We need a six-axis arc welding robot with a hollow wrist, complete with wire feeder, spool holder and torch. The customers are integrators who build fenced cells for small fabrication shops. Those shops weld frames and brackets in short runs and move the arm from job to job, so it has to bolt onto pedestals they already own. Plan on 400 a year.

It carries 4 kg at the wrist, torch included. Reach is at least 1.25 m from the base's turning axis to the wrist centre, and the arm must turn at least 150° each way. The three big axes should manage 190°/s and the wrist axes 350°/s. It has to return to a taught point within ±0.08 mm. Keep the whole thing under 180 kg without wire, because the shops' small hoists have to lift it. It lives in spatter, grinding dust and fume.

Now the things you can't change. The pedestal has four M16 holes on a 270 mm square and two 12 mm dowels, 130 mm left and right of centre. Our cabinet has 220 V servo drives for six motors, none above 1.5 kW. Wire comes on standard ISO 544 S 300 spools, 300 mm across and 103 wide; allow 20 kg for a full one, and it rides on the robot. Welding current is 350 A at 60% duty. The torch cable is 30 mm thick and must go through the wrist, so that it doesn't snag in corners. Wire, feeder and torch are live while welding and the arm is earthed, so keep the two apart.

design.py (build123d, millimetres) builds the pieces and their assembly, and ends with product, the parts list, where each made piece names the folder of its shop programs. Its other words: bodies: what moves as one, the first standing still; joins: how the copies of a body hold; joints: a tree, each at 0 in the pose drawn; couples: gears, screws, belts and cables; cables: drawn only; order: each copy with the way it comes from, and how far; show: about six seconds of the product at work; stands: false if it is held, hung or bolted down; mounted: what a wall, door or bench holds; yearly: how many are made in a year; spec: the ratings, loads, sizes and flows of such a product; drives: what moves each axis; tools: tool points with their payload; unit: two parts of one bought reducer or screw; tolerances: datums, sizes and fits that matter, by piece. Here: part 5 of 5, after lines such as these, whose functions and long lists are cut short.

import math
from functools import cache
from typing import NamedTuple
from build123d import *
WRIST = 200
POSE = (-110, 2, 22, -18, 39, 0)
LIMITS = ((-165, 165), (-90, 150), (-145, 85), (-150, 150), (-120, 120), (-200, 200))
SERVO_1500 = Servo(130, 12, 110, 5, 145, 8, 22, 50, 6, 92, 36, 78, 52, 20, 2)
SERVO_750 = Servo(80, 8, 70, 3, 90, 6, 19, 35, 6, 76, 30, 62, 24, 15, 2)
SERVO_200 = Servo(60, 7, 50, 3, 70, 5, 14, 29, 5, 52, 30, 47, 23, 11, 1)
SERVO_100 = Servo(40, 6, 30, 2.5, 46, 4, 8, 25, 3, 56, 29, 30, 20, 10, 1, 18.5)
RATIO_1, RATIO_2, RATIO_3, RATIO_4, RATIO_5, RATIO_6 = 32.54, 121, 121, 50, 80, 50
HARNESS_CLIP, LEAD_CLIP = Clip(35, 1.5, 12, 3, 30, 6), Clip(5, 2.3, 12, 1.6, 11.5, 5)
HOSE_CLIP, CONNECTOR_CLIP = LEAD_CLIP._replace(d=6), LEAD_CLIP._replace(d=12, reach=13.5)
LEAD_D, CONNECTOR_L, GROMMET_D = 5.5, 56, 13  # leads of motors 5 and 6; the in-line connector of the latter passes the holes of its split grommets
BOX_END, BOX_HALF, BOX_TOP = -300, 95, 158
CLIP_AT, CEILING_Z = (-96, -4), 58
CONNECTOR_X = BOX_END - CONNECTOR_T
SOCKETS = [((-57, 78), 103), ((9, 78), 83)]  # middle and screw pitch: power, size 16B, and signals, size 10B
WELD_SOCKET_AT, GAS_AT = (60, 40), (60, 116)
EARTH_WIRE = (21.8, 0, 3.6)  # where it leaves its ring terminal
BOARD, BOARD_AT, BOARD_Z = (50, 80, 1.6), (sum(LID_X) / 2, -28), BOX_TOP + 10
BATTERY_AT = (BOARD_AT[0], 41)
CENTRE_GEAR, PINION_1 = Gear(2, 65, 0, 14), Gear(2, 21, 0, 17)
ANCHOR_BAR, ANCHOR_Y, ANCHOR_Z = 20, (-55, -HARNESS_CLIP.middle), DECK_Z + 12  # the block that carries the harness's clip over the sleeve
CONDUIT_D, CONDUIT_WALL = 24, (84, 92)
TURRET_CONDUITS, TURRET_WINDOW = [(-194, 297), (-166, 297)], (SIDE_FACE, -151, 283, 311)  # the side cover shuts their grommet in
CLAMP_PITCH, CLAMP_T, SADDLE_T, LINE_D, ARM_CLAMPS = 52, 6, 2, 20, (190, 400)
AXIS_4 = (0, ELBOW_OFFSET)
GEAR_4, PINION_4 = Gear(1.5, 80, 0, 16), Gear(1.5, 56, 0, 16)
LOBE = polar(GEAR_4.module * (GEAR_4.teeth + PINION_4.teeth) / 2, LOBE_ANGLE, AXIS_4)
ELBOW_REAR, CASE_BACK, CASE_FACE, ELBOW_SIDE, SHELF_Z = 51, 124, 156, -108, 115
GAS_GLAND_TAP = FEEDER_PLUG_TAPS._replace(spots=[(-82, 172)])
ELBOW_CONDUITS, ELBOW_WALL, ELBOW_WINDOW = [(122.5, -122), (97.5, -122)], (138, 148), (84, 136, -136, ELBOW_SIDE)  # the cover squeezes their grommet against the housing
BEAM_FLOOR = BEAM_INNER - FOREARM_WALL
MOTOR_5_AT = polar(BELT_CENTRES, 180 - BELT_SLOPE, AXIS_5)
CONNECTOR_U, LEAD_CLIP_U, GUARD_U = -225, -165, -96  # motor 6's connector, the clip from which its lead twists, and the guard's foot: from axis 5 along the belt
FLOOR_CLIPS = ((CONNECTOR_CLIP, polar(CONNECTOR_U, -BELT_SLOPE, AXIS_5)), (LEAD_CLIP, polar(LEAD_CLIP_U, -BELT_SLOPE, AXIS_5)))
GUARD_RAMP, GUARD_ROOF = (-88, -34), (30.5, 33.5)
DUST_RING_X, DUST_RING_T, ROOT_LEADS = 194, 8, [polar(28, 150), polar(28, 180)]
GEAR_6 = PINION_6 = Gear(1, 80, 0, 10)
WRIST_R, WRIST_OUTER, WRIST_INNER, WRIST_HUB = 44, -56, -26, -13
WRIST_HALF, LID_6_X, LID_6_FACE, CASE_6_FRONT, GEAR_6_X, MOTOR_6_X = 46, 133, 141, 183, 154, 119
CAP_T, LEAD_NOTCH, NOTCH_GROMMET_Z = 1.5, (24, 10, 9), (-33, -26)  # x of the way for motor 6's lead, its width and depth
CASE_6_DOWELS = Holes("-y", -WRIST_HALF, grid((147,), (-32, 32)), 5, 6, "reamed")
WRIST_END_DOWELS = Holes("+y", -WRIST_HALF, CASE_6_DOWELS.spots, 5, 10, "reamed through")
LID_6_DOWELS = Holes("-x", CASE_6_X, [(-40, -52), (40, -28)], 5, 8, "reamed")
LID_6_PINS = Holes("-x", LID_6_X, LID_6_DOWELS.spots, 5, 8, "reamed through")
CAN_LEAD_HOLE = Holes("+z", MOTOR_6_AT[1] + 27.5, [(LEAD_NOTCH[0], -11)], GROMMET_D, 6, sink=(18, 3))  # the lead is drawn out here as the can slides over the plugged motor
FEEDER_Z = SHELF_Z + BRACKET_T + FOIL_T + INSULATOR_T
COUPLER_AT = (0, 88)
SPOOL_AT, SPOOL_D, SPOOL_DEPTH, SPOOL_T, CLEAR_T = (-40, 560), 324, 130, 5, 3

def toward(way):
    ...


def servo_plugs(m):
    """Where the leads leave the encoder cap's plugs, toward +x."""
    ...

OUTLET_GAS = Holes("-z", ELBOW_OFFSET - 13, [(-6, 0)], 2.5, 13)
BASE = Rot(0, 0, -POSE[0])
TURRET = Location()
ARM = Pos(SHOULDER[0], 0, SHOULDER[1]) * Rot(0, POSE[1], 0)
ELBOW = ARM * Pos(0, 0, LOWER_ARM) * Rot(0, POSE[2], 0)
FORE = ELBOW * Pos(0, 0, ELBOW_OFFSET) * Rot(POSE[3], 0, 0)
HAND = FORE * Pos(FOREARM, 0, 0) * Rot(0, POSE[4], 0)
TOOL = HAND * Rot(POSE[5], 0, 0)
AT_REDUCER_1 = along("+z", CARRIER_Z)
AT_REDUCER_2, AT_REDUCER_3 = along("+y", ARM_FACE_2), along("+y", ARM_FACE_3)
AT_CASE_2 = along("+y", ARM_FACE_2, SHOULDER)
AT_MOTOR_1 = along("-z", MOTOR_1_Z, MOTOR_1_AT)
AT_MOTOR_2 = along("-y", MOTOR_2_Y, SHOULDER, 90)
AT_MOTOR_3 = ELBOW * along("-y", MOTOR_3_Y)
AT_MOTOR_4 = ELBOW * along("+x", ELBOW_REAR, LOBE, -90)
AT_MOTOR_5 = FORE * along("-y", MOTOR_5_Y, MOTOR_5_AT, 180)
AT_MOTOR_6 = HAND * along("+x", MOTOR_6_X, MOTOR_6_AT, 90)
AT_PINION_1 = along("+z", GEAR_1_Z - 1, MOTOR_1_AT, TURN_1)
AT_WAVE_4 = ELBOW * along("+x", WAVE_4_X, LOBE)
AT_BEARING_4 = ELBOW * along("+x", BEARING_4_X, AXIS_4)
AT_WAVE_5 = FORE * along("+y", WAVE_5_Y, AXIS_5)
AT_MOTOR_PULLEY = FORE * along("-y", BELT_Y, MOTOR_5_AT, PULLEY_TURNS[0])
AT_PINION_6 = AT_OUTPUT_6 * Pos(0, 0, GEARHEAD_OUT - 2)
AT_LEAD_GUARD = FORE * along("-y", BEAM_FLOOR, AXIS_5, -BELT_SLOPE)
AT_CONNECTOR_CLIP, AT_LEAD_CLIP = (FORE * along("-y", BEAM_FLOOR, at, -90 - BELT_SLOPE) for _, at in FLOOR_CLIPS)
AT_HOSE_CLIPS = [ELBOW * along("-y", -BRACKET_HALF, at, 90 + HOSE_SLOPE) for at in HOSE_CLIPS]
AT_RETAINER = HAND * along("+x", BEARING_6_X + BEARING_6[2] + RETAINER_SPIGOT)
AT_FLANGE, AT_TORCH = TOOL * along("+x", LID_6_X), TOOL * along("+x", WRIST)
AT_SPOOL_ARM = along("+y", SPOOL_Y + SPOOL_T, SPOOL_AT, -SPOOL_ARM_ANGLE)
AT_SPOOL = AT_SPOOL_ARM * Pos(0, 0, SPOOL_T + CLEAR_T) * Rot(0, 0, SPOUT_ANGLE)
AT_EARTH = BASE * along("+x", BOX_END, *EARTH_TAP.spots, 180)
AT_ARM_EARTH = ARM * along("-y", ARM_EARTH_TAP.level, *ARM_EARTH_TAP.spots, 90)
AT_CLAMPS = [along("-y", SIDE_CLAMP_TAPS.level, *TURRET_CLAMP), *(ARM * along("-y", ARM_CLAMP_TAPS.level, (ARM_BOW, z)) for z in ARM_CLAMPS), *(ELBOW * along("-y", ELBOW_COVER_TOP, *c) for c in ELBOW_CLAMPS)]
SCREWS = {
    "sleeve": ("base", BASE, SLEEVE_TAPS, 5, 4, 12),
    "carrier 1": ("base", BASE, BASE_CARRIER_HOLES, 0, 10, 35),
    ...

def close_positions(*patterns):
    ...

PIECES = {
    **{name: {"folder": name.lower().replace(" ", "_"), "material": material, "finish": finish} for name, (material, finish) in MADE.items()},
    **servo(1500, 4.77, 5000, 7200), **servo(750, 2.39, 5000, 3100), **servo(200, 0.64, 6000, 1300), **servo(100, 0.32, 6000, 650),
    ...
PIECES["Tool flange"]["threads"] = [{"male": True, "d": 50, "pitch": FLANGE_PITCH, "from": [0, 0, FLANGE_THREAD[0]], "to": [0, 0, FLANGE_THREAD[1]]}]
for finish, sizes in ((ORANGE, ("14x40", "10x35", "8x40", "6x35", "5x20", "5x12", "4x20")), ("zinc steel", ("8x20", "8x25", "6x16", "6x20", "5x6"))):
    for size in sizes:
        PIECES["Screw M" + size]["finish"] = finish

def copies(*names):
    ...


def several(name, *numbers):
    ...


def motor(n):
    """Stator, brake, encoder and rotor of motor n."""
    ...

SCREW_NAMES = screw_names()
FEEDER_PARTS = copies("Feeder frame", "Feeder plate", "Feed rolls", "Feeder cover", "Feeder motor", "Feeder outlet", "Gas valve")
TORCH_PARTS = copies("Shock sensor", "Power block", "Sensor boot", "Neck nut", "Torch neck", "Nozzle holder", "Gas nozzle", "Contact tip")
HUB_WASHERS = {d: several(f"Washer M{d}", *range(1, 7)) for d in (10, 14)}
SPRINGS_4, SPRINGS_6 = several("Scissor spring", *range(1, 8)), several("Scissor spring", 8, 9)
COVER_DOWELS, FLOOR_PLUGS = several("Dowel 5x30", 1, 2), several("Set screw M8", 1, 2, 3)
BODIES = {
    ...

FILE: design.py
    "rotor 5": copies(motor(5)[3], "Motor pulley", "Set screw M3"),
    "input 5": copies("Reducer 5 input-1", "Wrist pulley"),
    "wrist": copies("Wrist arm", "Reducer 5 output-1", "Liner", "Wrist cap", "Gear case", "Gear case lid", "Motor can", "Can grommet", "Gearhead housing", *motor(6)[:3], "Bearing 6 outer ring", "Bearing retainer", "Flange seal", "Tail seal", *several("Dowel 5", 1, 2, 3, 4),
                    "Hub grommet", "Gear case gasket", "Gearhead ring", "Retainer ring", "Set screw M8-4"),
    "rotor 6": copies(motor(6)[3], "Gearhead input"),
    "pinion 6": copies("Gearhead output", "Pinion 6", "Scissor gear 6", "Circlip-2", *SPRINGS_6),
    "flange": copies("Tool flange", "Bearing 6 inner ring", "Key", "Flange gear", "Lock nut", "Torch mount", *TORCH_PARTS, "Dowel 5-5"),
}
for key, (body, *_) in SCREWS.items():
    BODIES[body] += SCREW_NAMES[key]


def point(frame, p):
    return (frame * Pos(*p)).position


def direction(frame, d):
    return (point(frame, d) - frame.position).normalized()


def hinge(name, on, moves, frame, axis=(0, 0, 1)):
    return {"name": name, "type": "hinge", "on": on, "moves": moves, "at": frame.position, "axis": direction(frame, axis)}


LINKS = {"base": BASE, "turret": TURRET, "lower arm": ARM, "elbow": ELBOW, "forearm": FORE, "wrist": HAND, "flange": TOOL}
AXES = (AT_REDUCER_1, AT_CASE_2, ELBOW * AT_REDUCER_3, AT_BEARING_4, AT_WAVE_5, AT_RETAINER)
JOINTS = [
    *({**hinge(f"axis {k + 1}", *list(LINKS)[k:k + 2], at), "range": [end - POSE[k] for end in LIMITS[k]]} for k, at in enumerate(AXES)),
    hinge("input 1", "turret", "input 1", AT_REDUCER_1 * Pos(0, 0, 58)),
    hinge("rotor 1", "turret", "rotor 1", AT_MOTOR_1, (0, 0, -1)),
    hinge("rotor 2", "turret", "rotor 2", AT_MOTOR_2, (0, 0, -1)),
    hinge("rotor 3", "elbow", "rotor 3", AT_MOTOR_3, (0, 0, -1)),
    hinge("pinion 4", "elbow", "pinion 4", AT_WAVE_4),
    hinge("rotor 4", "elbow", "rotor 4", AT_MOTOR_4),
    hinge("input 5", "forearm", "input 5", AT_WAVE_5),
    hinge("rotor 5", "forearm", "rotor 5", AT_MOTOR_5, (0, 0, -1)),
    hinge("pinion 6", "wrist", "pinion 6", AT_PINION_6),
    hinge("rotor 6", "wrist", "rotor 6", AT_MOTOR_6),
    {**hinge("spool", "turret", "spool", AT_SPOOL * Pos(0, 0, SPOOL_DEPTH / 2)), "holds_by": ["Spool axle-1", "Spool hub-1"]},
]


def put(frame, way, travel, *names):
    return {"put": [n if n[0] == "@" else copies(n)[0] for n in names], "from": direction(frame, toward(way)), "travel": travel}


def fasten(*keys):
    return [put(SCREWS[key][1], SCREWS[key][2].way, SCREWS[key][5] + (100 if key in ("motor 4", "motor 5", "motor 6") else 20), *SCREW_NAMES[key]) for key in keys]


def group(name, first, *steps):
    return {"group": name, "steps": [{"put": copies(*first)}, *steps]}


def reducer(n):
    return [f"Reducer {n} {part}" for part in ("case", "carrier", "input")]


def wave(n):
    return [f"Reducer {n} {part}" for part in ("housing", "output", "input")]


def scissor(frame, springs, half, circlip):
    """The fitter's taper-nosed pin, pushed through both lock holes, winds the halves up until their teeth are in line.

    The wheel then slides in freely; once the case is screwed shut, the pin is drawn out through its port, which is plugged.
    """
    return [put(frame, "+x", 30, *names) for names in (springs, [half], [circlip])]


def clamps(*numbers):
    return [put(AT_CLAMPS[numbers[0] - 1], "+z", 40, *several(name, *numbers)) for name in ("Clamp plate", "Saddle")]


# Leads and hoses are pulled in before the covers, glands and saddles that close over them; the order leaves them out
ORDER = [
    {"put": ["Base-1"]},
    put(BASE, "+z", 110, "Bore guard"), put(BASE, "+z", 140, "Bore sleeve", "Dowel 8", "Outlet ring"), *fasten("sleeve"), put(BASE, "+x", 20, "Grease plug-11"), put(BASE, "-z", 70, "Harness clip"), *fasten("clip"),
    group("reducer 1", reducer(1), put(TURRET, "+z", 40, "O ring 1", "Centre gear"), *fasten("centre gear"), put(TURRET, "-z", 20, "Sleeve seal-2")),
    group("turret", ["Turret"], put(TURRET, "-z", 70, "Sleeve seal"), put(TURRET, "-z", 70, "@reducer 1"), *fasten("case 1"), put(TURRET, "+z", 130, *several("Grease plug", 1, 2, 3)), put(TURRET, "+z", 40, "Eye bolt", "Eye bolt-2")),
    put(TURRET, "+z", 130, "@turret"), *fasten("carrier 1"),
    group("motor 1", motor(1), put(TURRET, "-z", 60, "Pinion 1", "Motor ring 110"), put(AT_PINION_1, "+y", 70, "Set screw M6")),
    put(TURRET, "+z", 170, "@motor 1"), *fasten("motor 1"),
    group("harness anchor", ["Clip block"], put(TURRET, "+y", 30, "Harness clip-2"), *fasten("turret clip")),
    put(TURRET, "+z", 130, "@harness anchor"), *fasten("clip block"), put(BASE, "-z", 30, "Floor tray"), *fasten("tray"),
    group("reducer 2", reducer(2), put(TURRET, "+y", 80, "O ring 2")),
    put(TURRET, "-y", 140, "@reducer 2"), *fasten("case 2"),
    put(TURRET, "+y", 30, "Grease plug-4", "Motor ring 110-2"), put(TURRET, "+y", 70, *motor(2)), *fasten("motor 2"),
    group("lower arm", ["Lower arm"], put(ARM, "+y", 30, *several("Dowel 8", 2, 3)), put(ARM, "-x", 70, "Buffer", "Buffer-2", "Stop block"), *fasten("stop block"), put(ARM, "+x", 30, "Buffer-3", "Buffer-4"),
          put(ARM, "-y", 80, "Earth terminal-2"), *fasten("arm earth")),
    put(ARM, "-y", 120, "@lower arm"), put(ARM, "-y", 70, *HUB_WASHERS[14]), *fasten("hub 2"),
    group("reducer 3", reducer(3), put(ELBOW, "+y", 80, "O ring 3")),
    group("reducer 4", wave(4), put(ELBOW, "-x", 50, "Wave unit ring", "Coupling"), *fasten("coupling")),
    group("gear cover", ["Gear cover"], put(ELBOW, "+x", 40, "Bearing 4 outer ring", "Bearing 4 inner ring"), *fasten("bearing 4"), put(ELBOW, "-x", 40, "Spindle gear"), put(ELBOW, "+x", 20, "Grease plug-9"), *fasten("crown")),
    group("elbow", ["Elbow housing"], put(ELBOW, "-y", 120, "@reducer 3"), *fasten("case 3"), put(ELBOW, "-x", 30, "Grease plug-5", "Feeder plug", "Feeder plug-2", "Lead gland-3"), put(ELBOW, "+z", 30, "Buffer-5", *several("Grease plug", 7, 8)),
          put(ELBOW, "+y", 30, "Lead grommet", "Grease plug-6", "Motor ring 70"), put(ELBOW, "+y", 60, *motor(3)), *fasten("motor 3"),
          put(ELBOW, "+x", 110, "@reducer 4"), *fasten("wave 4"), put(ELBOW, "+x", 40, "Pinion 4", *COVER_DOWELS), *fasten("pinion 4"), *scissor(ELBOW, SPRINGS_4, "Scissor gear 4", "Circlip"),
          put(ELBOW, "-x", 50, *motor(4)), *fasten("motor 4"), put(ELBOW, "+x", 30, "Gear cover gasket"), put(ELBOW, "+x", 50, "@gear cover"), *fasten("gear cover"), put(ELBOW, "+x", 20, "Grease plug-10")),
    put(ELBOW, "+y", 80, "@elbow"), put(ARM, "-y", 40, *HUB_WASHERS[10]), *fasten("hub 3"),
    group("motor 5", motor(5), put(FORE, "-y", 40, "Motor plate"), *fasten("motor 5"), put(FORE, "-y", 30, "Motor pulley"), put(AT_MOTOR_PULLEY, "+y", 30, "Set screw M3")),
    group("reducer 5", wave(5), put(FORE, "-y", 50, "Wave unit ring-2")),
    group("lead connector", ["Connector clip"], put(AT_CONNECTOR_CLIP, "+y", 50, "Lead connector")),
    group("forearm", ["Forearm"], put(FORE, "+y", 20, *FLOOR_PLUGS), put(FORE, "+y", 60, "@reducer 5"), *fasten("wave 5", "tip"), put(FORE, "-y", 30, "Wrist pulley"), *fasten("wrist pulley"),
          put(FORE, "-y", 40, "Lead guard", "Lead clip", "Floor grommet"), put(FORE, "-y", 40, "@lead connector"), *fasten("lead guard", "floor clips"),
          put(FORE, "-y", 140, "@motor 5"), put(FORE, "-y", 30, "Belt"), *fasten("motor plate"), put(FORE, "-x", 30, "Dust ring")),
    put(FORE, "+x", 60, "@forearm"), *fasten("spindle"), put(ELBOW, "-x", 90, "Spindle seal"),
    put(ELBOW, "-x", 40, "Rear plate"), *fasten("rear plate"), put(ELBOW, "-x", 190, "Guide tube"), *fasten("guide tube"),
    put(HAND, "+y", 60, "Wrist arm"), *fasten("wrist hub"), put(HAND, "+y", 90, "Liner", "Hub grommet"), put(HAND, "+y", 30, "Wrist cap"), *fasten("wrist cap"),
    group("retainer", ["Bearing retainer"], put(HAND, "+x", 20, "Flange seal")),
    group("flange", ["Tool flange"], put(HAND, "-x", 70, "@retainer"), put(HAND, "-x", 60, "Bearing 6 outer ring", "Bearing 6 inner ring"), put(AT_FLANGE, "+x", 30, "Key"), put(HAND, "+x", 20, "Dowel 5-5")),
    group("gearhead", ["Gearhead housing", "Gearhead output", "Gearhead input"], put(HAND, "+x", 30, "Gearhead ring")),
    group("case lid", ["Gear case lid"], put(HAND, "-x", 20, "Tail seal"), put(HAND, "-x", 40, "@gearhead"), *fasten("gearhead"), put(HAND, "+x", 20, "Pinion 6"), *fasten("pinion 6"),
          *scissor(HAND, SPRINGS_6, "Scissor gear 6", "Circlip-2"), put(HAND, "-x", 40, *motor(6)), *fasten("motor 6")),
    group("gear case", ["Gear case"], put(HAND, "+x", 20, "Retainer ring"), put(HAND, "+x", 70, "@flange"), *fasten("retainer"), put(HAND, "-x", 60, "Flange gear"), put(HAND, "-x", 40, "Lock nut", *several("Dowel 5", 1, 2)),
          put(HAND, "-x", 20, "Gear case gasket"), put(HAND, "-x", 50, "@case lid"), *fasten("case lid"), put(HAND, "-x", 30, "Set screw M8-4"),
          put(HAND, "-x", 130, "Motor can"), *fasten("motor can"), put(HAND, "+z", 20, "Can grommet"), put(HAND, "-y", 20, *several("Dowel 5", 3, 4))),
    put(HAND, "+y", 70, "@gear case"), *fasten("gear case"),
    put(FORE, "-y", 40, "Belt cover"), *fasten("belt cover", "belt cover rear"),
    put(ELBOW, "-y", 40, "Plug block-2"), *fasten("elbow block"), group("elbow cover", ["Elbow cover"], put(ELBOW, "+y", 40, "Elbow grommet")), put(ELBOW, "-y", 50, "@elbow cover"), *fasten("elbow cover"),
    put(TURRET, "+y", 30, "Lead gland", "Lead gland-2"), put(TURRET, "-y", 30, "Line gland"), put(TURRET, "-y", 70, "Turret grommet"),
    group("side cover", ["Side cover"], put(TURRET, "+y", 30, "Plug block"), *fasten("turret block")),
    put(TURRET, "-y", 50, "@side cover"), *fasten("side cover"), *({"put": copies(name), "path": [[0, 0, 40], [-24, 0, 0], [0, 0, 90]]} for name in ("Rim gasket", "Turret cover")), *fasten("turret cover"),
    group("connector plate", ["Connector plate"], put(BASE, "-x", 30, "Power socket", "Harness socket", "Welding socket", "Gas coupling"), *fasten("sockets"),
          put(BASE, "+x", 30, "Panel nut M12", "Panel nut M20", "Earth terminal"), *fasten("earth")),
    put(BASE, "-x", 40, "@connector plate"), *fasten("connector plate"),
    group("bracket", ["Feeder bracket"], put(ELBOW, "-x", 30, "Quick coupling-2"), put(ELBOW, "+x", 240, "Panel nut M12-3")),
    put(ELBOW, "+z", 30, "@bracket"), *fasten("bracket"), put(ELBOW, "-y", 15, *several("Hose clip", 1, 2)), *fasten("hose clips"), put(ELBOW, "+z", 30, "Insulating foil"),
    group("feeder", FEEDER_PARTS, put(ELBOW, "+z", 30, *several("Pressure knob", 1, 2)), put(ELBOW, "-z", 30, "Insulating plate"), put(ELBOW, "-z", 30, *several("Washer", 1, 2, 3, 4)), *fasten("feeder")),
    put(ELBOW, "+z", 100, "@feeder"), *fasten("insulator"),
    *clamps(1), *clamps(2, 3), *clamps(4, 5), *fasten("turret clamp", "arm clamps", "elbow clamps"),
    group("spool holder", ["Spool post"], put(TURRET, "+z", 30, "Spool plate"), put(TURRET, "+y", 30, "Spool arm"), put(TURRET, "+y", 100, "Spool back"), put(TURRET, "+y", 40, "Spool axle", "Spool hub", "Spool nut"), *fasten("spool hub"),
          put(AT_SPOOL_ARM, "+x", 30, "Eye plate"), *fasten("eye plate"), put(AT_SPOOL_ARM, "+x", 30, "Quick coupling"), put(AT_SPOOL_ARM, "-x", 15, "Panel nut M12-2")),
    put(TURRET, "+y", 100, "@spool holder"), *fasten("post"), put(TURRET, "+y", 140, "Spool cover"), put(TURRET, "+y", 30, "Cover knob"),
    put(TOOL, "+x", 30, "Torch mount"), *fasten("torch mount"), put(TOOL, "+x", 80, *TORCH_PARTS), *fasten("torch"),
]
ORDER[1:1] = [
    group("box lid", ["Box lid"], put(BASE, "-z", 30, "Battery board", "Battery pack"), *fasten("board", "battery")),
    put(BASE, "+z", 40, "@box lid"), *fasten("box lid"), put(BASE, "+z", 40, "Stop sleeve"), put(BASE, "+z", 80, "Stop pin"),
]


def on(link, *points):
    return [(link, point(LINKS[link], p)) for p in points]


def cable(d, *runs, finish="black rubber"):
    """A cable along straight legs; the corners between them are rounded as widely as the legs allow."""
    links, points = zip(*(corner for run in runs for corner in run))
    legs = [b - a for a, b in zip(points, points[1:])]
    ways = [leg.normalized() for leg in legs]
    turns = [0, *(math.tan(math.radians(a.get_angle(b)) / 2) + 1e-3 for a, b in zip(ways, ways[1:])), 0]
    through = [[links[0], points[0], ways[0]]]
    for k in range(1, len(legs)):
        back = turns[k] * min(12 * d, *(legs[j].length / (turns[j] + turns[j + 1]) for j in (k - 1, k)))
        for p, way in ((points[k] - ways[k - 1] * back, ways[k - 1]), (points[k] + ways[k] * back, ways[k])):
            if min((p - through[-1][1]).length, (p - points[-1]).length) > 0.5:
                through.append([links[k], p, way])
    return {"d": d, "finish": finish, "through": [*through, [links[-1], points[-1], ways[-1]]]}


# The middle of the harness in the base, as x, y, z and heading: out of the box, through its clip, and round the floor to the foot of the sleeve
LOOP_R, CLIP_Z = 46, CEILING_Z - HARNESS_CLIP.middle
LOOP = [(-150, 54, CLIP_Z, 0), (CLIP_AT[0], 0, CLIP_Z, -90), (CLIP_AT[0], -12, CLIP_Z, -90), (-8, -100, 32, 0), (2 * LOOP_R, -4, 26, 90), (2 * LOOP_R, LOOP_R, 26, 90), (LOOP_R, 2 * LOOP_R, 27, 180), (0, LOOP_R, 25, 270)]


def riser(d, start, straight, spot, *runs):
    """A line of the harness: from its socket, by a straight, round the loop and up the sleeve of axis 1 to the turret's clip, in which it lies at spot."""
    left, up, _ = point(BASE.inverse(), (*spot, 0))
    frames = [BASE * Pos(x, y, z) * Rot(0, 0, heading) for x, y, z, heading in LOOP]
    loop = [["base", point(frame, (0, left, up)), direction(frame, (1, 0, 0))] for frame in frames]
    lead, floor = 1.8 * d + 8, LOOP[-1][2]
    before = cable(d, on("base", start, (start[0] + lead, *start[1:])), [("base", point(frames[0], (-straight, left, up))), loop[0][:2]])
    after = cable(d, [loop[-1][:2]], on("base", (left, up, floor + up), (left, up, floor + LOOP_R)), on("turret", (*spot, ANCHOR_Z + 4)), *runs)
    return {**after, "through": before["through"] + loop[1:-1] + after["through"]}


def on_belt_line(*points):
    """Points of the forearm, as the distance from axis 5 along the middle of the belt, and y."""
    return [("forearm", point(AT_LEAD_GUARD, (u, 0, BEAM_FLOOR - y))) for u, y in points]


def from_elbow_block(x, z, y):
    return on("elbow", (x, ELBOW_SIDE, z), (x, y, z))


def in_hub(*spots):
    """Points of the wrist in the pocket under its cap."""
    return on("wrist", *((x, WRIST_HUB - LEAD_NOTCH[2] / 2, z) for x, z in spots))


def along_bracket(*stations):
    """Points of the gas hose's run through its clips, forward from the rear one."""
    return [("elbow", point(AT_HOSE_CLIPS[0], (0, -s, HOSE_CLIP.middle))) for s in stations]


def to_plug(link, frame, servo, k, lead):
    x, y, z = servo_plugs(servo)[k]
    return [(link, point(frame, p)) for p in ((x + lead, y, z), (x, y, z))]


def clamped(link, n, *stations):
    return [(link, point(AT_CLAMPS[n], (0, y, CLAMP_T + LINE_D / 2))) for y in stations]


# The cabinet with its drivers, contactor and stop button is not part of the arm; its two cables plug into the base.
# Rails, those of the drivers switched and fused in the cabinet; the stop button opens the contactor of the first and drops the brakes:
#   3 x 220 V from servo drivers 1 to 6 to motors 1 to 6, by Power socket-1, with earth:
#     1 and 2, 8.2 A, 25 A peak, 2.5 mm2, on 40 A poles; 3, 4.2 A, 13 A peak, 1.0 mm2, and 4, 1.6 A, 5 A peak, 0.5 mm2, on 16 A poles;
#     5 and 6, 1.1 A, 3.3 A peak, 0.34 mm2, on 10 A poles
#   24 V 3 A from the brake outputs of drivers 1 to 6 to brakes 1 to 6, a pair in each motor's power lead
#   5 V 0.6 A and RS-485 between the encoder inputs of drivers 1 to 6 and encoders 1 to 6, by Harness socket-1; 4 to 6 share their motor's lead
#   3.6 V 1 mA from the battery pack over the battery board to the six encoders, spliced in at Harness socket-1
#   24 V 5 A from the welding source to the feeder's motor, its encoder and the gas valve, in the arm's signal lead
#   24 V 10 mA loop from the cabinet's safety input through the shock sensor, by the arm's signal lead, Feeder plug-1, the outlet's two control pins and the torch cable
#   350 A at 32 V and 60% duty from the welding source, 70 mm2, and shielding gas, to the feeder and on through the torch cable; the work is the return
# Power socket-1 has 30 of its 34 poles in use, Harness socket-1 34 of 42, and each plug block 50 of 60.
# Each motor's lead has an earth core to its frame, and the lower arm has one of its own, so that no link with a lead is earthed through a bearing.
# Wire and its conduit, from the spool arm to the feeder's inlet, are fitted with the spool.
# The eight lines through axis 1 and the leads of motors 5 and 6 are torsion cable for 360 degrees a metre, laid untwisted at the robot's zero.
# Between the clips in base and turret the shortest line is free for 0.6 m, which makes 275 degrees a metre at the limits of axis 1.
# Between its clip in the forearm and its grommet in the wrist's hub the lead of motor 6 is free for 0.44 m, which makes 275 at those of axis 5,
# less what its loop in the hub winds up; the twist is not drawn
PINS_X, POWER_Y, SIGNAL_Y = CONNECTOR_X + 16, SOCKETS[0][0][0], SOCKETS[1][0][0]
POWER_MOUTH, SIGNAL_MOUTH = ((CONDUIT_WALL[0] - 8, *spot) for spot in TURRET_CONDUITS)
POWER_END, SIGNAL_END = ((*spot, ELBOW_WALL[1] + 5) for spot in ELBOW_CONDUITS)
CONNECTOR_Y, CLIPPED_Y = (BEAM_FLOOR - clip.middle for clip, _ in FLOOR_CLIPS)
CABLES = [
    # motors 1 and 2: power with brake, and encoder
    riser(9, (PINS_X, POWER_Y - 8, 106), 20, (-3.5, 0), to_plug("turret", AT_MOTOR_1, SERVO_1500, 1, 30)),
    riser(6, (PINS_X, SIGNAL_Y - 8, 84), 10, (-6, 7), to_plug("turret", AT_MOTOR_1, SERVO_1500, 0, 24)),
    riser(9, (PINS_X, POWER_Y + 8, 106), 20, (3, 12.5), on("turret", (3, 12.5, 238), (36, 66, 232), (36, 116, 232), (36, 150, 232), (62, 152, 290), (44, 132, 440), (76, 140, 545)), to_plug("turret", AT_MOTOR_2, SERVO_1500, 0, 52)),
    riser(6, (PINS_X, SIGNAL_Y - 8, 60), 45, (-4.5, 13.5), on("turret", (-4.5, 13.5, 238), (36, 62, 266), (36, 116, 266), (36, 138, 266), (60, 130, 420), (90, 150, 526)), to_plug("turret", AT_MOTOR_2, SERVO_1500, 1, 30)),
    # the arm's power and signal leads, to the plug block in the side box and from there to their conduits; the gas hose joins the signal lead
    riser(12, (PINS_X, POWER_Y - 8, 50), 20, (1, -11.5), on("turret", (1, -11.5, 256), (35, -182, 258))),
    riser(10, (PINS_X, SIGNAL_Y + 8, 96), 10, (-9.5, -7.5), on("turret", (-9.5, -7.5, 260), (14, -182, 264))),
    riser(6, (PINS_X - 6, *GAS_AT), 45, (10, -10), on("turret", (10, -10, 270), (38, -124, 274), (50, -158, 297), (SIGNAL_MOUTH[0], -160, 297))),
    cable(12, on("turret", (45, -194, 295), POWER_MOUTH)),
    cable(10, on("turret", (45, -184, 295), (SIGNAL_MOUTH[0], -169, 297))),
    # welding current, round motor 1 to the line gland
    riser(16, (PINS_X - 2, *WELD_SOCKET_AT), 65, (9.5, 1), on("turret", (9.5, 1, 272), (-24, 75, 268), (-112, 75, 263), (-168, 75, 260), (-160, -30, 256), (-150, -84, 256), (-150, -139, 256))),
    # it goes on alone in a wear sleeve of 2 wall, up the outside of the arm to the feeder; its last bight is laid short, 15 clear of all that the lower arm sweeps
    cable(LINE_D, on("turret", (-150, -139, 256), (-150, -230, 245), (-20, -230, 228)), clamped("turret", 0, -30, 150), on("turret", (245, -226, 440)),
          clamped("lower arm", 1, -75, 40), clamped("lower arm", 2, -40, 100), on("elbow", (30, -245, 48)), clamped("elbow", 4, -40, 62), clamped("elbow", 3, 3, 128),
          on("elbow", (39, -229, 153), (49, -130, 162), (-22, -34, 187))),
    cable(CONDUIT_D, on("turret", POWER_MOUTH, (96, *TURRET_CONDUITS[0]), (130, *TURRET_CONDUITS[0]), (280, -196, 385)), on("lower arm", (44, -192, 56), (-8, -168, 135), (-18, -165, 440), (26, -216, 580)),
          on("elbow", (*ELBOW_CONDUITS[0], 88), (*ELBOW_CONDUITS[0], 134), POWER_END)),
    cable(CONDUIT_D, on("turret", SIGNAL_MOUTH, (96, *TURRET_CONDUITS[1]), (124, *TURRET_CONDUITS[1]), (255, -156, 385)), on("lower arm", (30, -166, 40), (-32, -155, 140), (-46, -160, 440), (0, -174, 565)),
          on("elbow", (*ELBOW_CONDUITS[1], 95), (*ELBOW_CONDUITS[1], 134), SIGNAL_END)),
    cable(12, on("elbow", POWER_END, (120, -122, 187))),
    cable(10, on("elbow", (97, -126, SIGNAL_END[2]), (99, -127, 187))),
    # motor 3: power with brake, and encoder; motors 4, 5 and 6: one lead each; 5 and 6 have a loop for axis 4, 5 has slack to come out with its motor, and 6 ends in the belt room
    cable(8, from_elbow_block(115, 194, -42), on("elbow", (105, -42, 84), (105, -12, 82), (105, 121, 60)), to_plug("elbow", AT_MOTOR_3, SERVO_750, 0, 50)),
    cable(6, from_elbow_block(106, 194, -42), on("elbow", (94, -42, 82), (94, -14, 80), (90, 121, 66)), to_plug("elbow", AT_MOTOR_3, SERVO_750, 1, 36)),
    cable(7, from_elbow_block(97, 194, -42), on("elbow", (86, -42, 97), (86, -14, 97), (86, LOBE[0], 97)), to_plug("elbow", AT_MOTOR_4, SERVO_200, 0, 30)),
    cable(LEAD_D, from_elbow_block(105, 224, -56), on("elbow", (56, -26, 230), (56, 22, 238), (140, -12, 228)),
          on("forearm", *((x, *ROOT_LEADS[0]) for x in (178, 206, 228)), (228, -54, 58), (222, 46, 52), (258, 36, 58), (MOTOR_5_AT[0] - 26, 23, MOTOR_5_AT[1] - SERVO_100.aside)), to_plug("forearm", AT_MOTOR_5, SERVO_100, 0, 12)),
    cable(LEAD_D, from_elbow_block(102, 207, -62), on("elbow", (56, -38, 202), (56, -20, 160), (150, -28, 200)), on("forearm", *((x, *ROOT_LEADS[1]) for x in (184, 244)), (244, -56, 0), (244, -64, 0), (244, -90, 0), (290, -70, 4), (346, -70, 16)),
          on_belt_line(*((CONNECTOR_U - CONNECTOR_L / 2 - u, CONNECTOR_Y) for u in (22, 0)))),
    # from its connector the lead of motor 6 goes over the guard, along axis 5, once round the wrist's hub and into the can
    cable(LEAD_D, on_belt_line(*((CONNECTOR_U + CONNECTOR_L / 2 + u, CONNECTOR_Y) for u in (0, 6)), (LEAD_CLIP_U - 12, CLIPPED_Y), (LEAD_CLIP_U + 20, CLIPPED_Y), (GUARD_RAMP[0], -73), (GUARD_RAMP[1] - 2, -102.5), (-16, -102.5), (3, -102.5), (3, -83.5)),
          on("wrist", (0, -42, 4)), in_hub((0, 4), (2.5, -29.5), (-35.5, -29.5), (-28, 12), (-12, 29), (12, 29), (29, 12), (29, -4), (LEAD_NOTCH[0], -20), (LEAD_NOTCH[0], -38)),
          on("wrist", (LEAD_NOTCH[0], -6.5, CAN_LEAD_HOLE.level - 1)), to_plug("wrist", AT_MOTOR_6, SERVO_100, 0, 12)),
    # feeder motor and gas valve, on each side of their plugs
    cable(6, from_elbow_block(112, 234, -70), on("elbow", (112, -82, 276), (73, -82, 276))),
    cable(6, from_elbow_block(97, 226, -82), on("elbow", (73, -82, 224))),
    cable(8, on("elbow", (9, -82, 276), (-22, -82, 276), (-20, 29, 264))),
    cable(6, on("elbow", (9, -85, 223), (-34, -85, 223), (-34, -62, 156), (-24, -22, 156))),
    # the shock sensor's pair, from the valve's plug to the outlet, and from the torch cable's end to the sensor
    cable(4, on("elbow", (9, -78, 226), (-12, -78, 226), (-4, -12, 205))),
    cable(3, [("flange", point(AT_TORCH, (x, 0, z))) for x, z in ((-10, 22), (-26, 22), (-38, 22), (-38, 95), (-20, 95))]),

    # gas, from the conduit through its gland and round the bracket to the coupling, on to the valve, and from there to the outlet
    cable(6, on("elbow", (97, -117, SIGNAL_END[2]), (99, -117, 172), (99, *GAS_GLAND_TAP.spots[0]), (42, *GAS_GLAND_TAP.spots[0]), (26, *GAS_GLAND_TAP.spots[0]), (16, -67, 132)),
          along_bracket(85, -25), on("elbow", (-190, -69, 42), (-290, -60, 40), (-290, 0, COUPLER_AT[1]), (-226, *COUPLER_AT))),
    cable(6, on("elbow", (-181, *COUPLER_AT), (-150, *COUPLER_AT), (-120, 10, 45), (-80, 78, 50), (-60, 78, 112), (-15, 50, 150), (-15, 14, 150))),
    cable(6, on("elbow", (*OUTLET_GAS.spots[0], FEEDER_Z + 36), (*OUTLET_GAS.spots[0], OUTLET_GAS.level))),
    # torch cable with wire liner, gas, current and sensor pair in a wear hose; it twists through axes 4 and 6, and its bow pays out for axis 5
    # With the wrist straight it has 25 to spare, which keeps it bowed away from the wrist cap.
    cable(30, on("elbow", (6, *AXIS_4), (200, *AXIS_4)), on("forearm", (290, 0, 0), (420, 38, -14), (565, 138, -32)), on("wrist", (84, 0, 0), (LID_6_X + 8, 0, 0)), on("flange", (WRIST + 12, 0, 0))),
    # battery to its board, and board to the encoder socket, with a loop that lets the lid lift off
    cable(3, on("base", (BATTERY_AT[0], BATTERY_AT[1] - 17, 156), (BOARD_AT[0], 14, 156), (BOARD_AT[0], 4, 160))),
    cable(4, on("base", (BOARD_AT[0] - 18, BOARD_AT[1], 160), (BOARD_AT[0] - 18, BOARD_AT[1], 130), (-180, -44, 112), (-180, SIGNAL_Y + 4, 110), (PINS_X, SIGNAL_Y + 6, 104))),
    # earth, 4 mm2, from the power socket to its own screw, and out of the power conduit to the lower arm's
    cable(3.6, [("base", point(AT_EARTH, EARTH_WIRE))], on("base", (BOX_END + EARTH_WIRE[2], -68, 127), (-252, -66, 138), (-252, POWER_Y, 115), (PINS_X, POWER_Y, 115)), finish="green plastic"),
    cable(3.6, [("lower arm", point(AT_ARM_EARTH, EARTH_WIRE))], on("lower arm", (14, -132, 170), (-3, -156, 230)), finish="green plastic"),
]

SHOW = [{"move": {f"axis {n}": angle for n, angle in enumerate(angles, 1)}, "seconds": seconds, "steady": welding} for angles, seconds, welding in (
    ((-50, -22, -16, 45, 28, -100), 1.1, False), ((-19, 6, -8, 31, 4, -27), 0.9, False),
    ((-8, 2, -4, 23, 2, -11), 0.8, True), ((4, 1, -3, 15, 2, 6), 0.8, True), ((16, 4, -6, 8, 3, 22), 0.8, True),
    ((32, -18, -26, -25, 38, 105), 0.9, False), ((0, 0, 0, 0, 0, 0), 1, False),
)]

product = {
    "name": "Six-axis hollow-wrist arc welding robot",
    "yearly": 400,
    "pieces": PIECES,
    "bodies": BODIES,
    "joins": [
        ["Spool post-1", "Spool plate-1", "weld"],
        ["Liner-1", "Wrist arm-1", "snap"], ["Can grommet-1", "Motor can-1", "snap"], ["Floor grommet-1", "Forearm-1", "snap"],
        # The dowels of 5 are m6 in H7 and set with retaining compound, and the other grommets hold by their lips or their squeeze; both count as pressed
        *([a, b + "-1", "press"] for a, b in (
            ("Sleeve seal-1", "Turret"), ("Sleeve seal-2", "Reducer 1 carrier"), ("Lead grommet-1", "Elbow housing"), ("Flange seal-1", "Bearing retainer"), ("Tail seal-1", "Gear case lid"), ("Spindle gear-1", "Bearing 4 inner ring"),
            ("Spindle seal-1", "Elbow housing"), ("Dust ring-1", "Forearm"), ("Elbow grommet-1", "Elbow cover"), ("Stop pin-1", "Base"),
            ("Dowel 8-1", "Base"), ("Dowel 8-2", "Lower arm"), ("Dowel 8-3", "Lower arm"), *((pin, "Elbow housing") for pin in COVER_DOWELS), ("Hub grommet-1", "Wrist arm"),
            *((pin, "Gear case") for pin in several("Dowel 5", 1, 2, 3, 4)), ("Dowel 5-5", "Tool flange"))),
    ],
    "tolerances": {"Gear case": close_positions(LID_6_DOWELS, CASE_6_DOWELS), "Gear case lid": close_positions(LID_6_PINS), "Wrist arm": close_positions(WRIST_END_DOWELS)},
    # The ranges are the controller's; axes 1 to 3 meet their stop pin, buffers and stop block beyond them.
    "joints": JOINTS,
    "couples": [
        {"follows": "input 1", "drive": "axis 1", "ratio": -RATIO_1, "between": ["Reducer 1 input-1", "Reducer 1 carrier-1"], "unit": True},
        {"follows": "rotor 1", "drive": "input 1", "ratio": -CENTRE_GEAR.teeth / PINION_1.teeth, "between": ["Pinion 1-1", "Centre gear-1"]},
        {"follows": "rotor 2", "drive": "axis 2", "ratio": RATIO_2, "between": ["Reducer 2 input-1", "Reducer 2 carrier-1"], "unit": True},
        {"follows": "rotor 3", "drive": "axis 3", "ratio": -RATIO_3, "between": ["Reducer 3 input-1", "Reducer 3 carrier-1"], "unit": True},
        {"follows": "pinion 4", "drive": "axis 4", "ratio": -GEAR_4.teeth / PINION_4.teeth, "between": ["Pinion 4-1", "Spindle gear-1"]},
        {"follows": "rotor 4", "drive": "pinion 4", "ratio": -RATIO_4, "between": ["Reducer 4 input-1", "Reducer 4 output-1"], "unit": True},
        {"follows": "input 5", "drive": "axis 5", "ratio": -RATIO_5, "between": ["Reducer 5 input-1", "Reducer 5 output-1"], "unit": True},
        {"follows": "rotor 5", "drive": "input 5", "between": ["Motor pulley-1", "Wrist pulley-1"], "belt": "Belt-1"},
        {"follows": "pinion 6", "drive": "axis 6", "ratio": -GEAR_6.teeth / PINION_6.teeth, "between": ["Pinion 6-1", "Flange gear-1"]},
        {"follows": "rotor 6", "drive": "pinion 6", "ratio": -RATIO_6, "between": ["Gearhead input-1", "Gearhead output-1"], "unit": True},
    ],
    # Each rating is the lesser of the reducer's and of the motor's through the gearing, at 80% for cycloidal and 70% for strain wave units.
    # Stretched level with the torch and 4 kg more, axis 2 bears 409 N m; with the torch as part of the 4 kg, 392.
    "drives": [{"joint": f"axis {n}", "by": [motor(n)[0], motor(n)[3]], "rated": rated, "peak": peak, "speed": speed, "brake": True}
               for n, (rated, peak, speed) in enumerate(((380, 1140, 225), (412, 1029, 215), (167, 412, 245), (22, 47, 420), (19.6, 43, 400), (3.4, 8, 625)), 1)],
    "tools": [{"on": "Tool flange-1", "at": AT_TORCH.position, "payload_kg": 4}],
    "cables": CABLES,
    "order": ORDER,
    "show": SHOW,
    "stands": False,
    "mounted": ["Base-1"],  # by four M16 and two dowels, in a fenced cell
    # 150 kg of arm, and an estimated 11 kg of feeder, spool holder and torch; the load is a full spool
    "spec": {"grams": 161000, "loads": [{"on": "Spool hub-1", "newtons": 200, "way": [0, 0, -1], "at": point(AT_SPOOL, (0, 0, SPOOL_DEPTH / 2))}]},
}
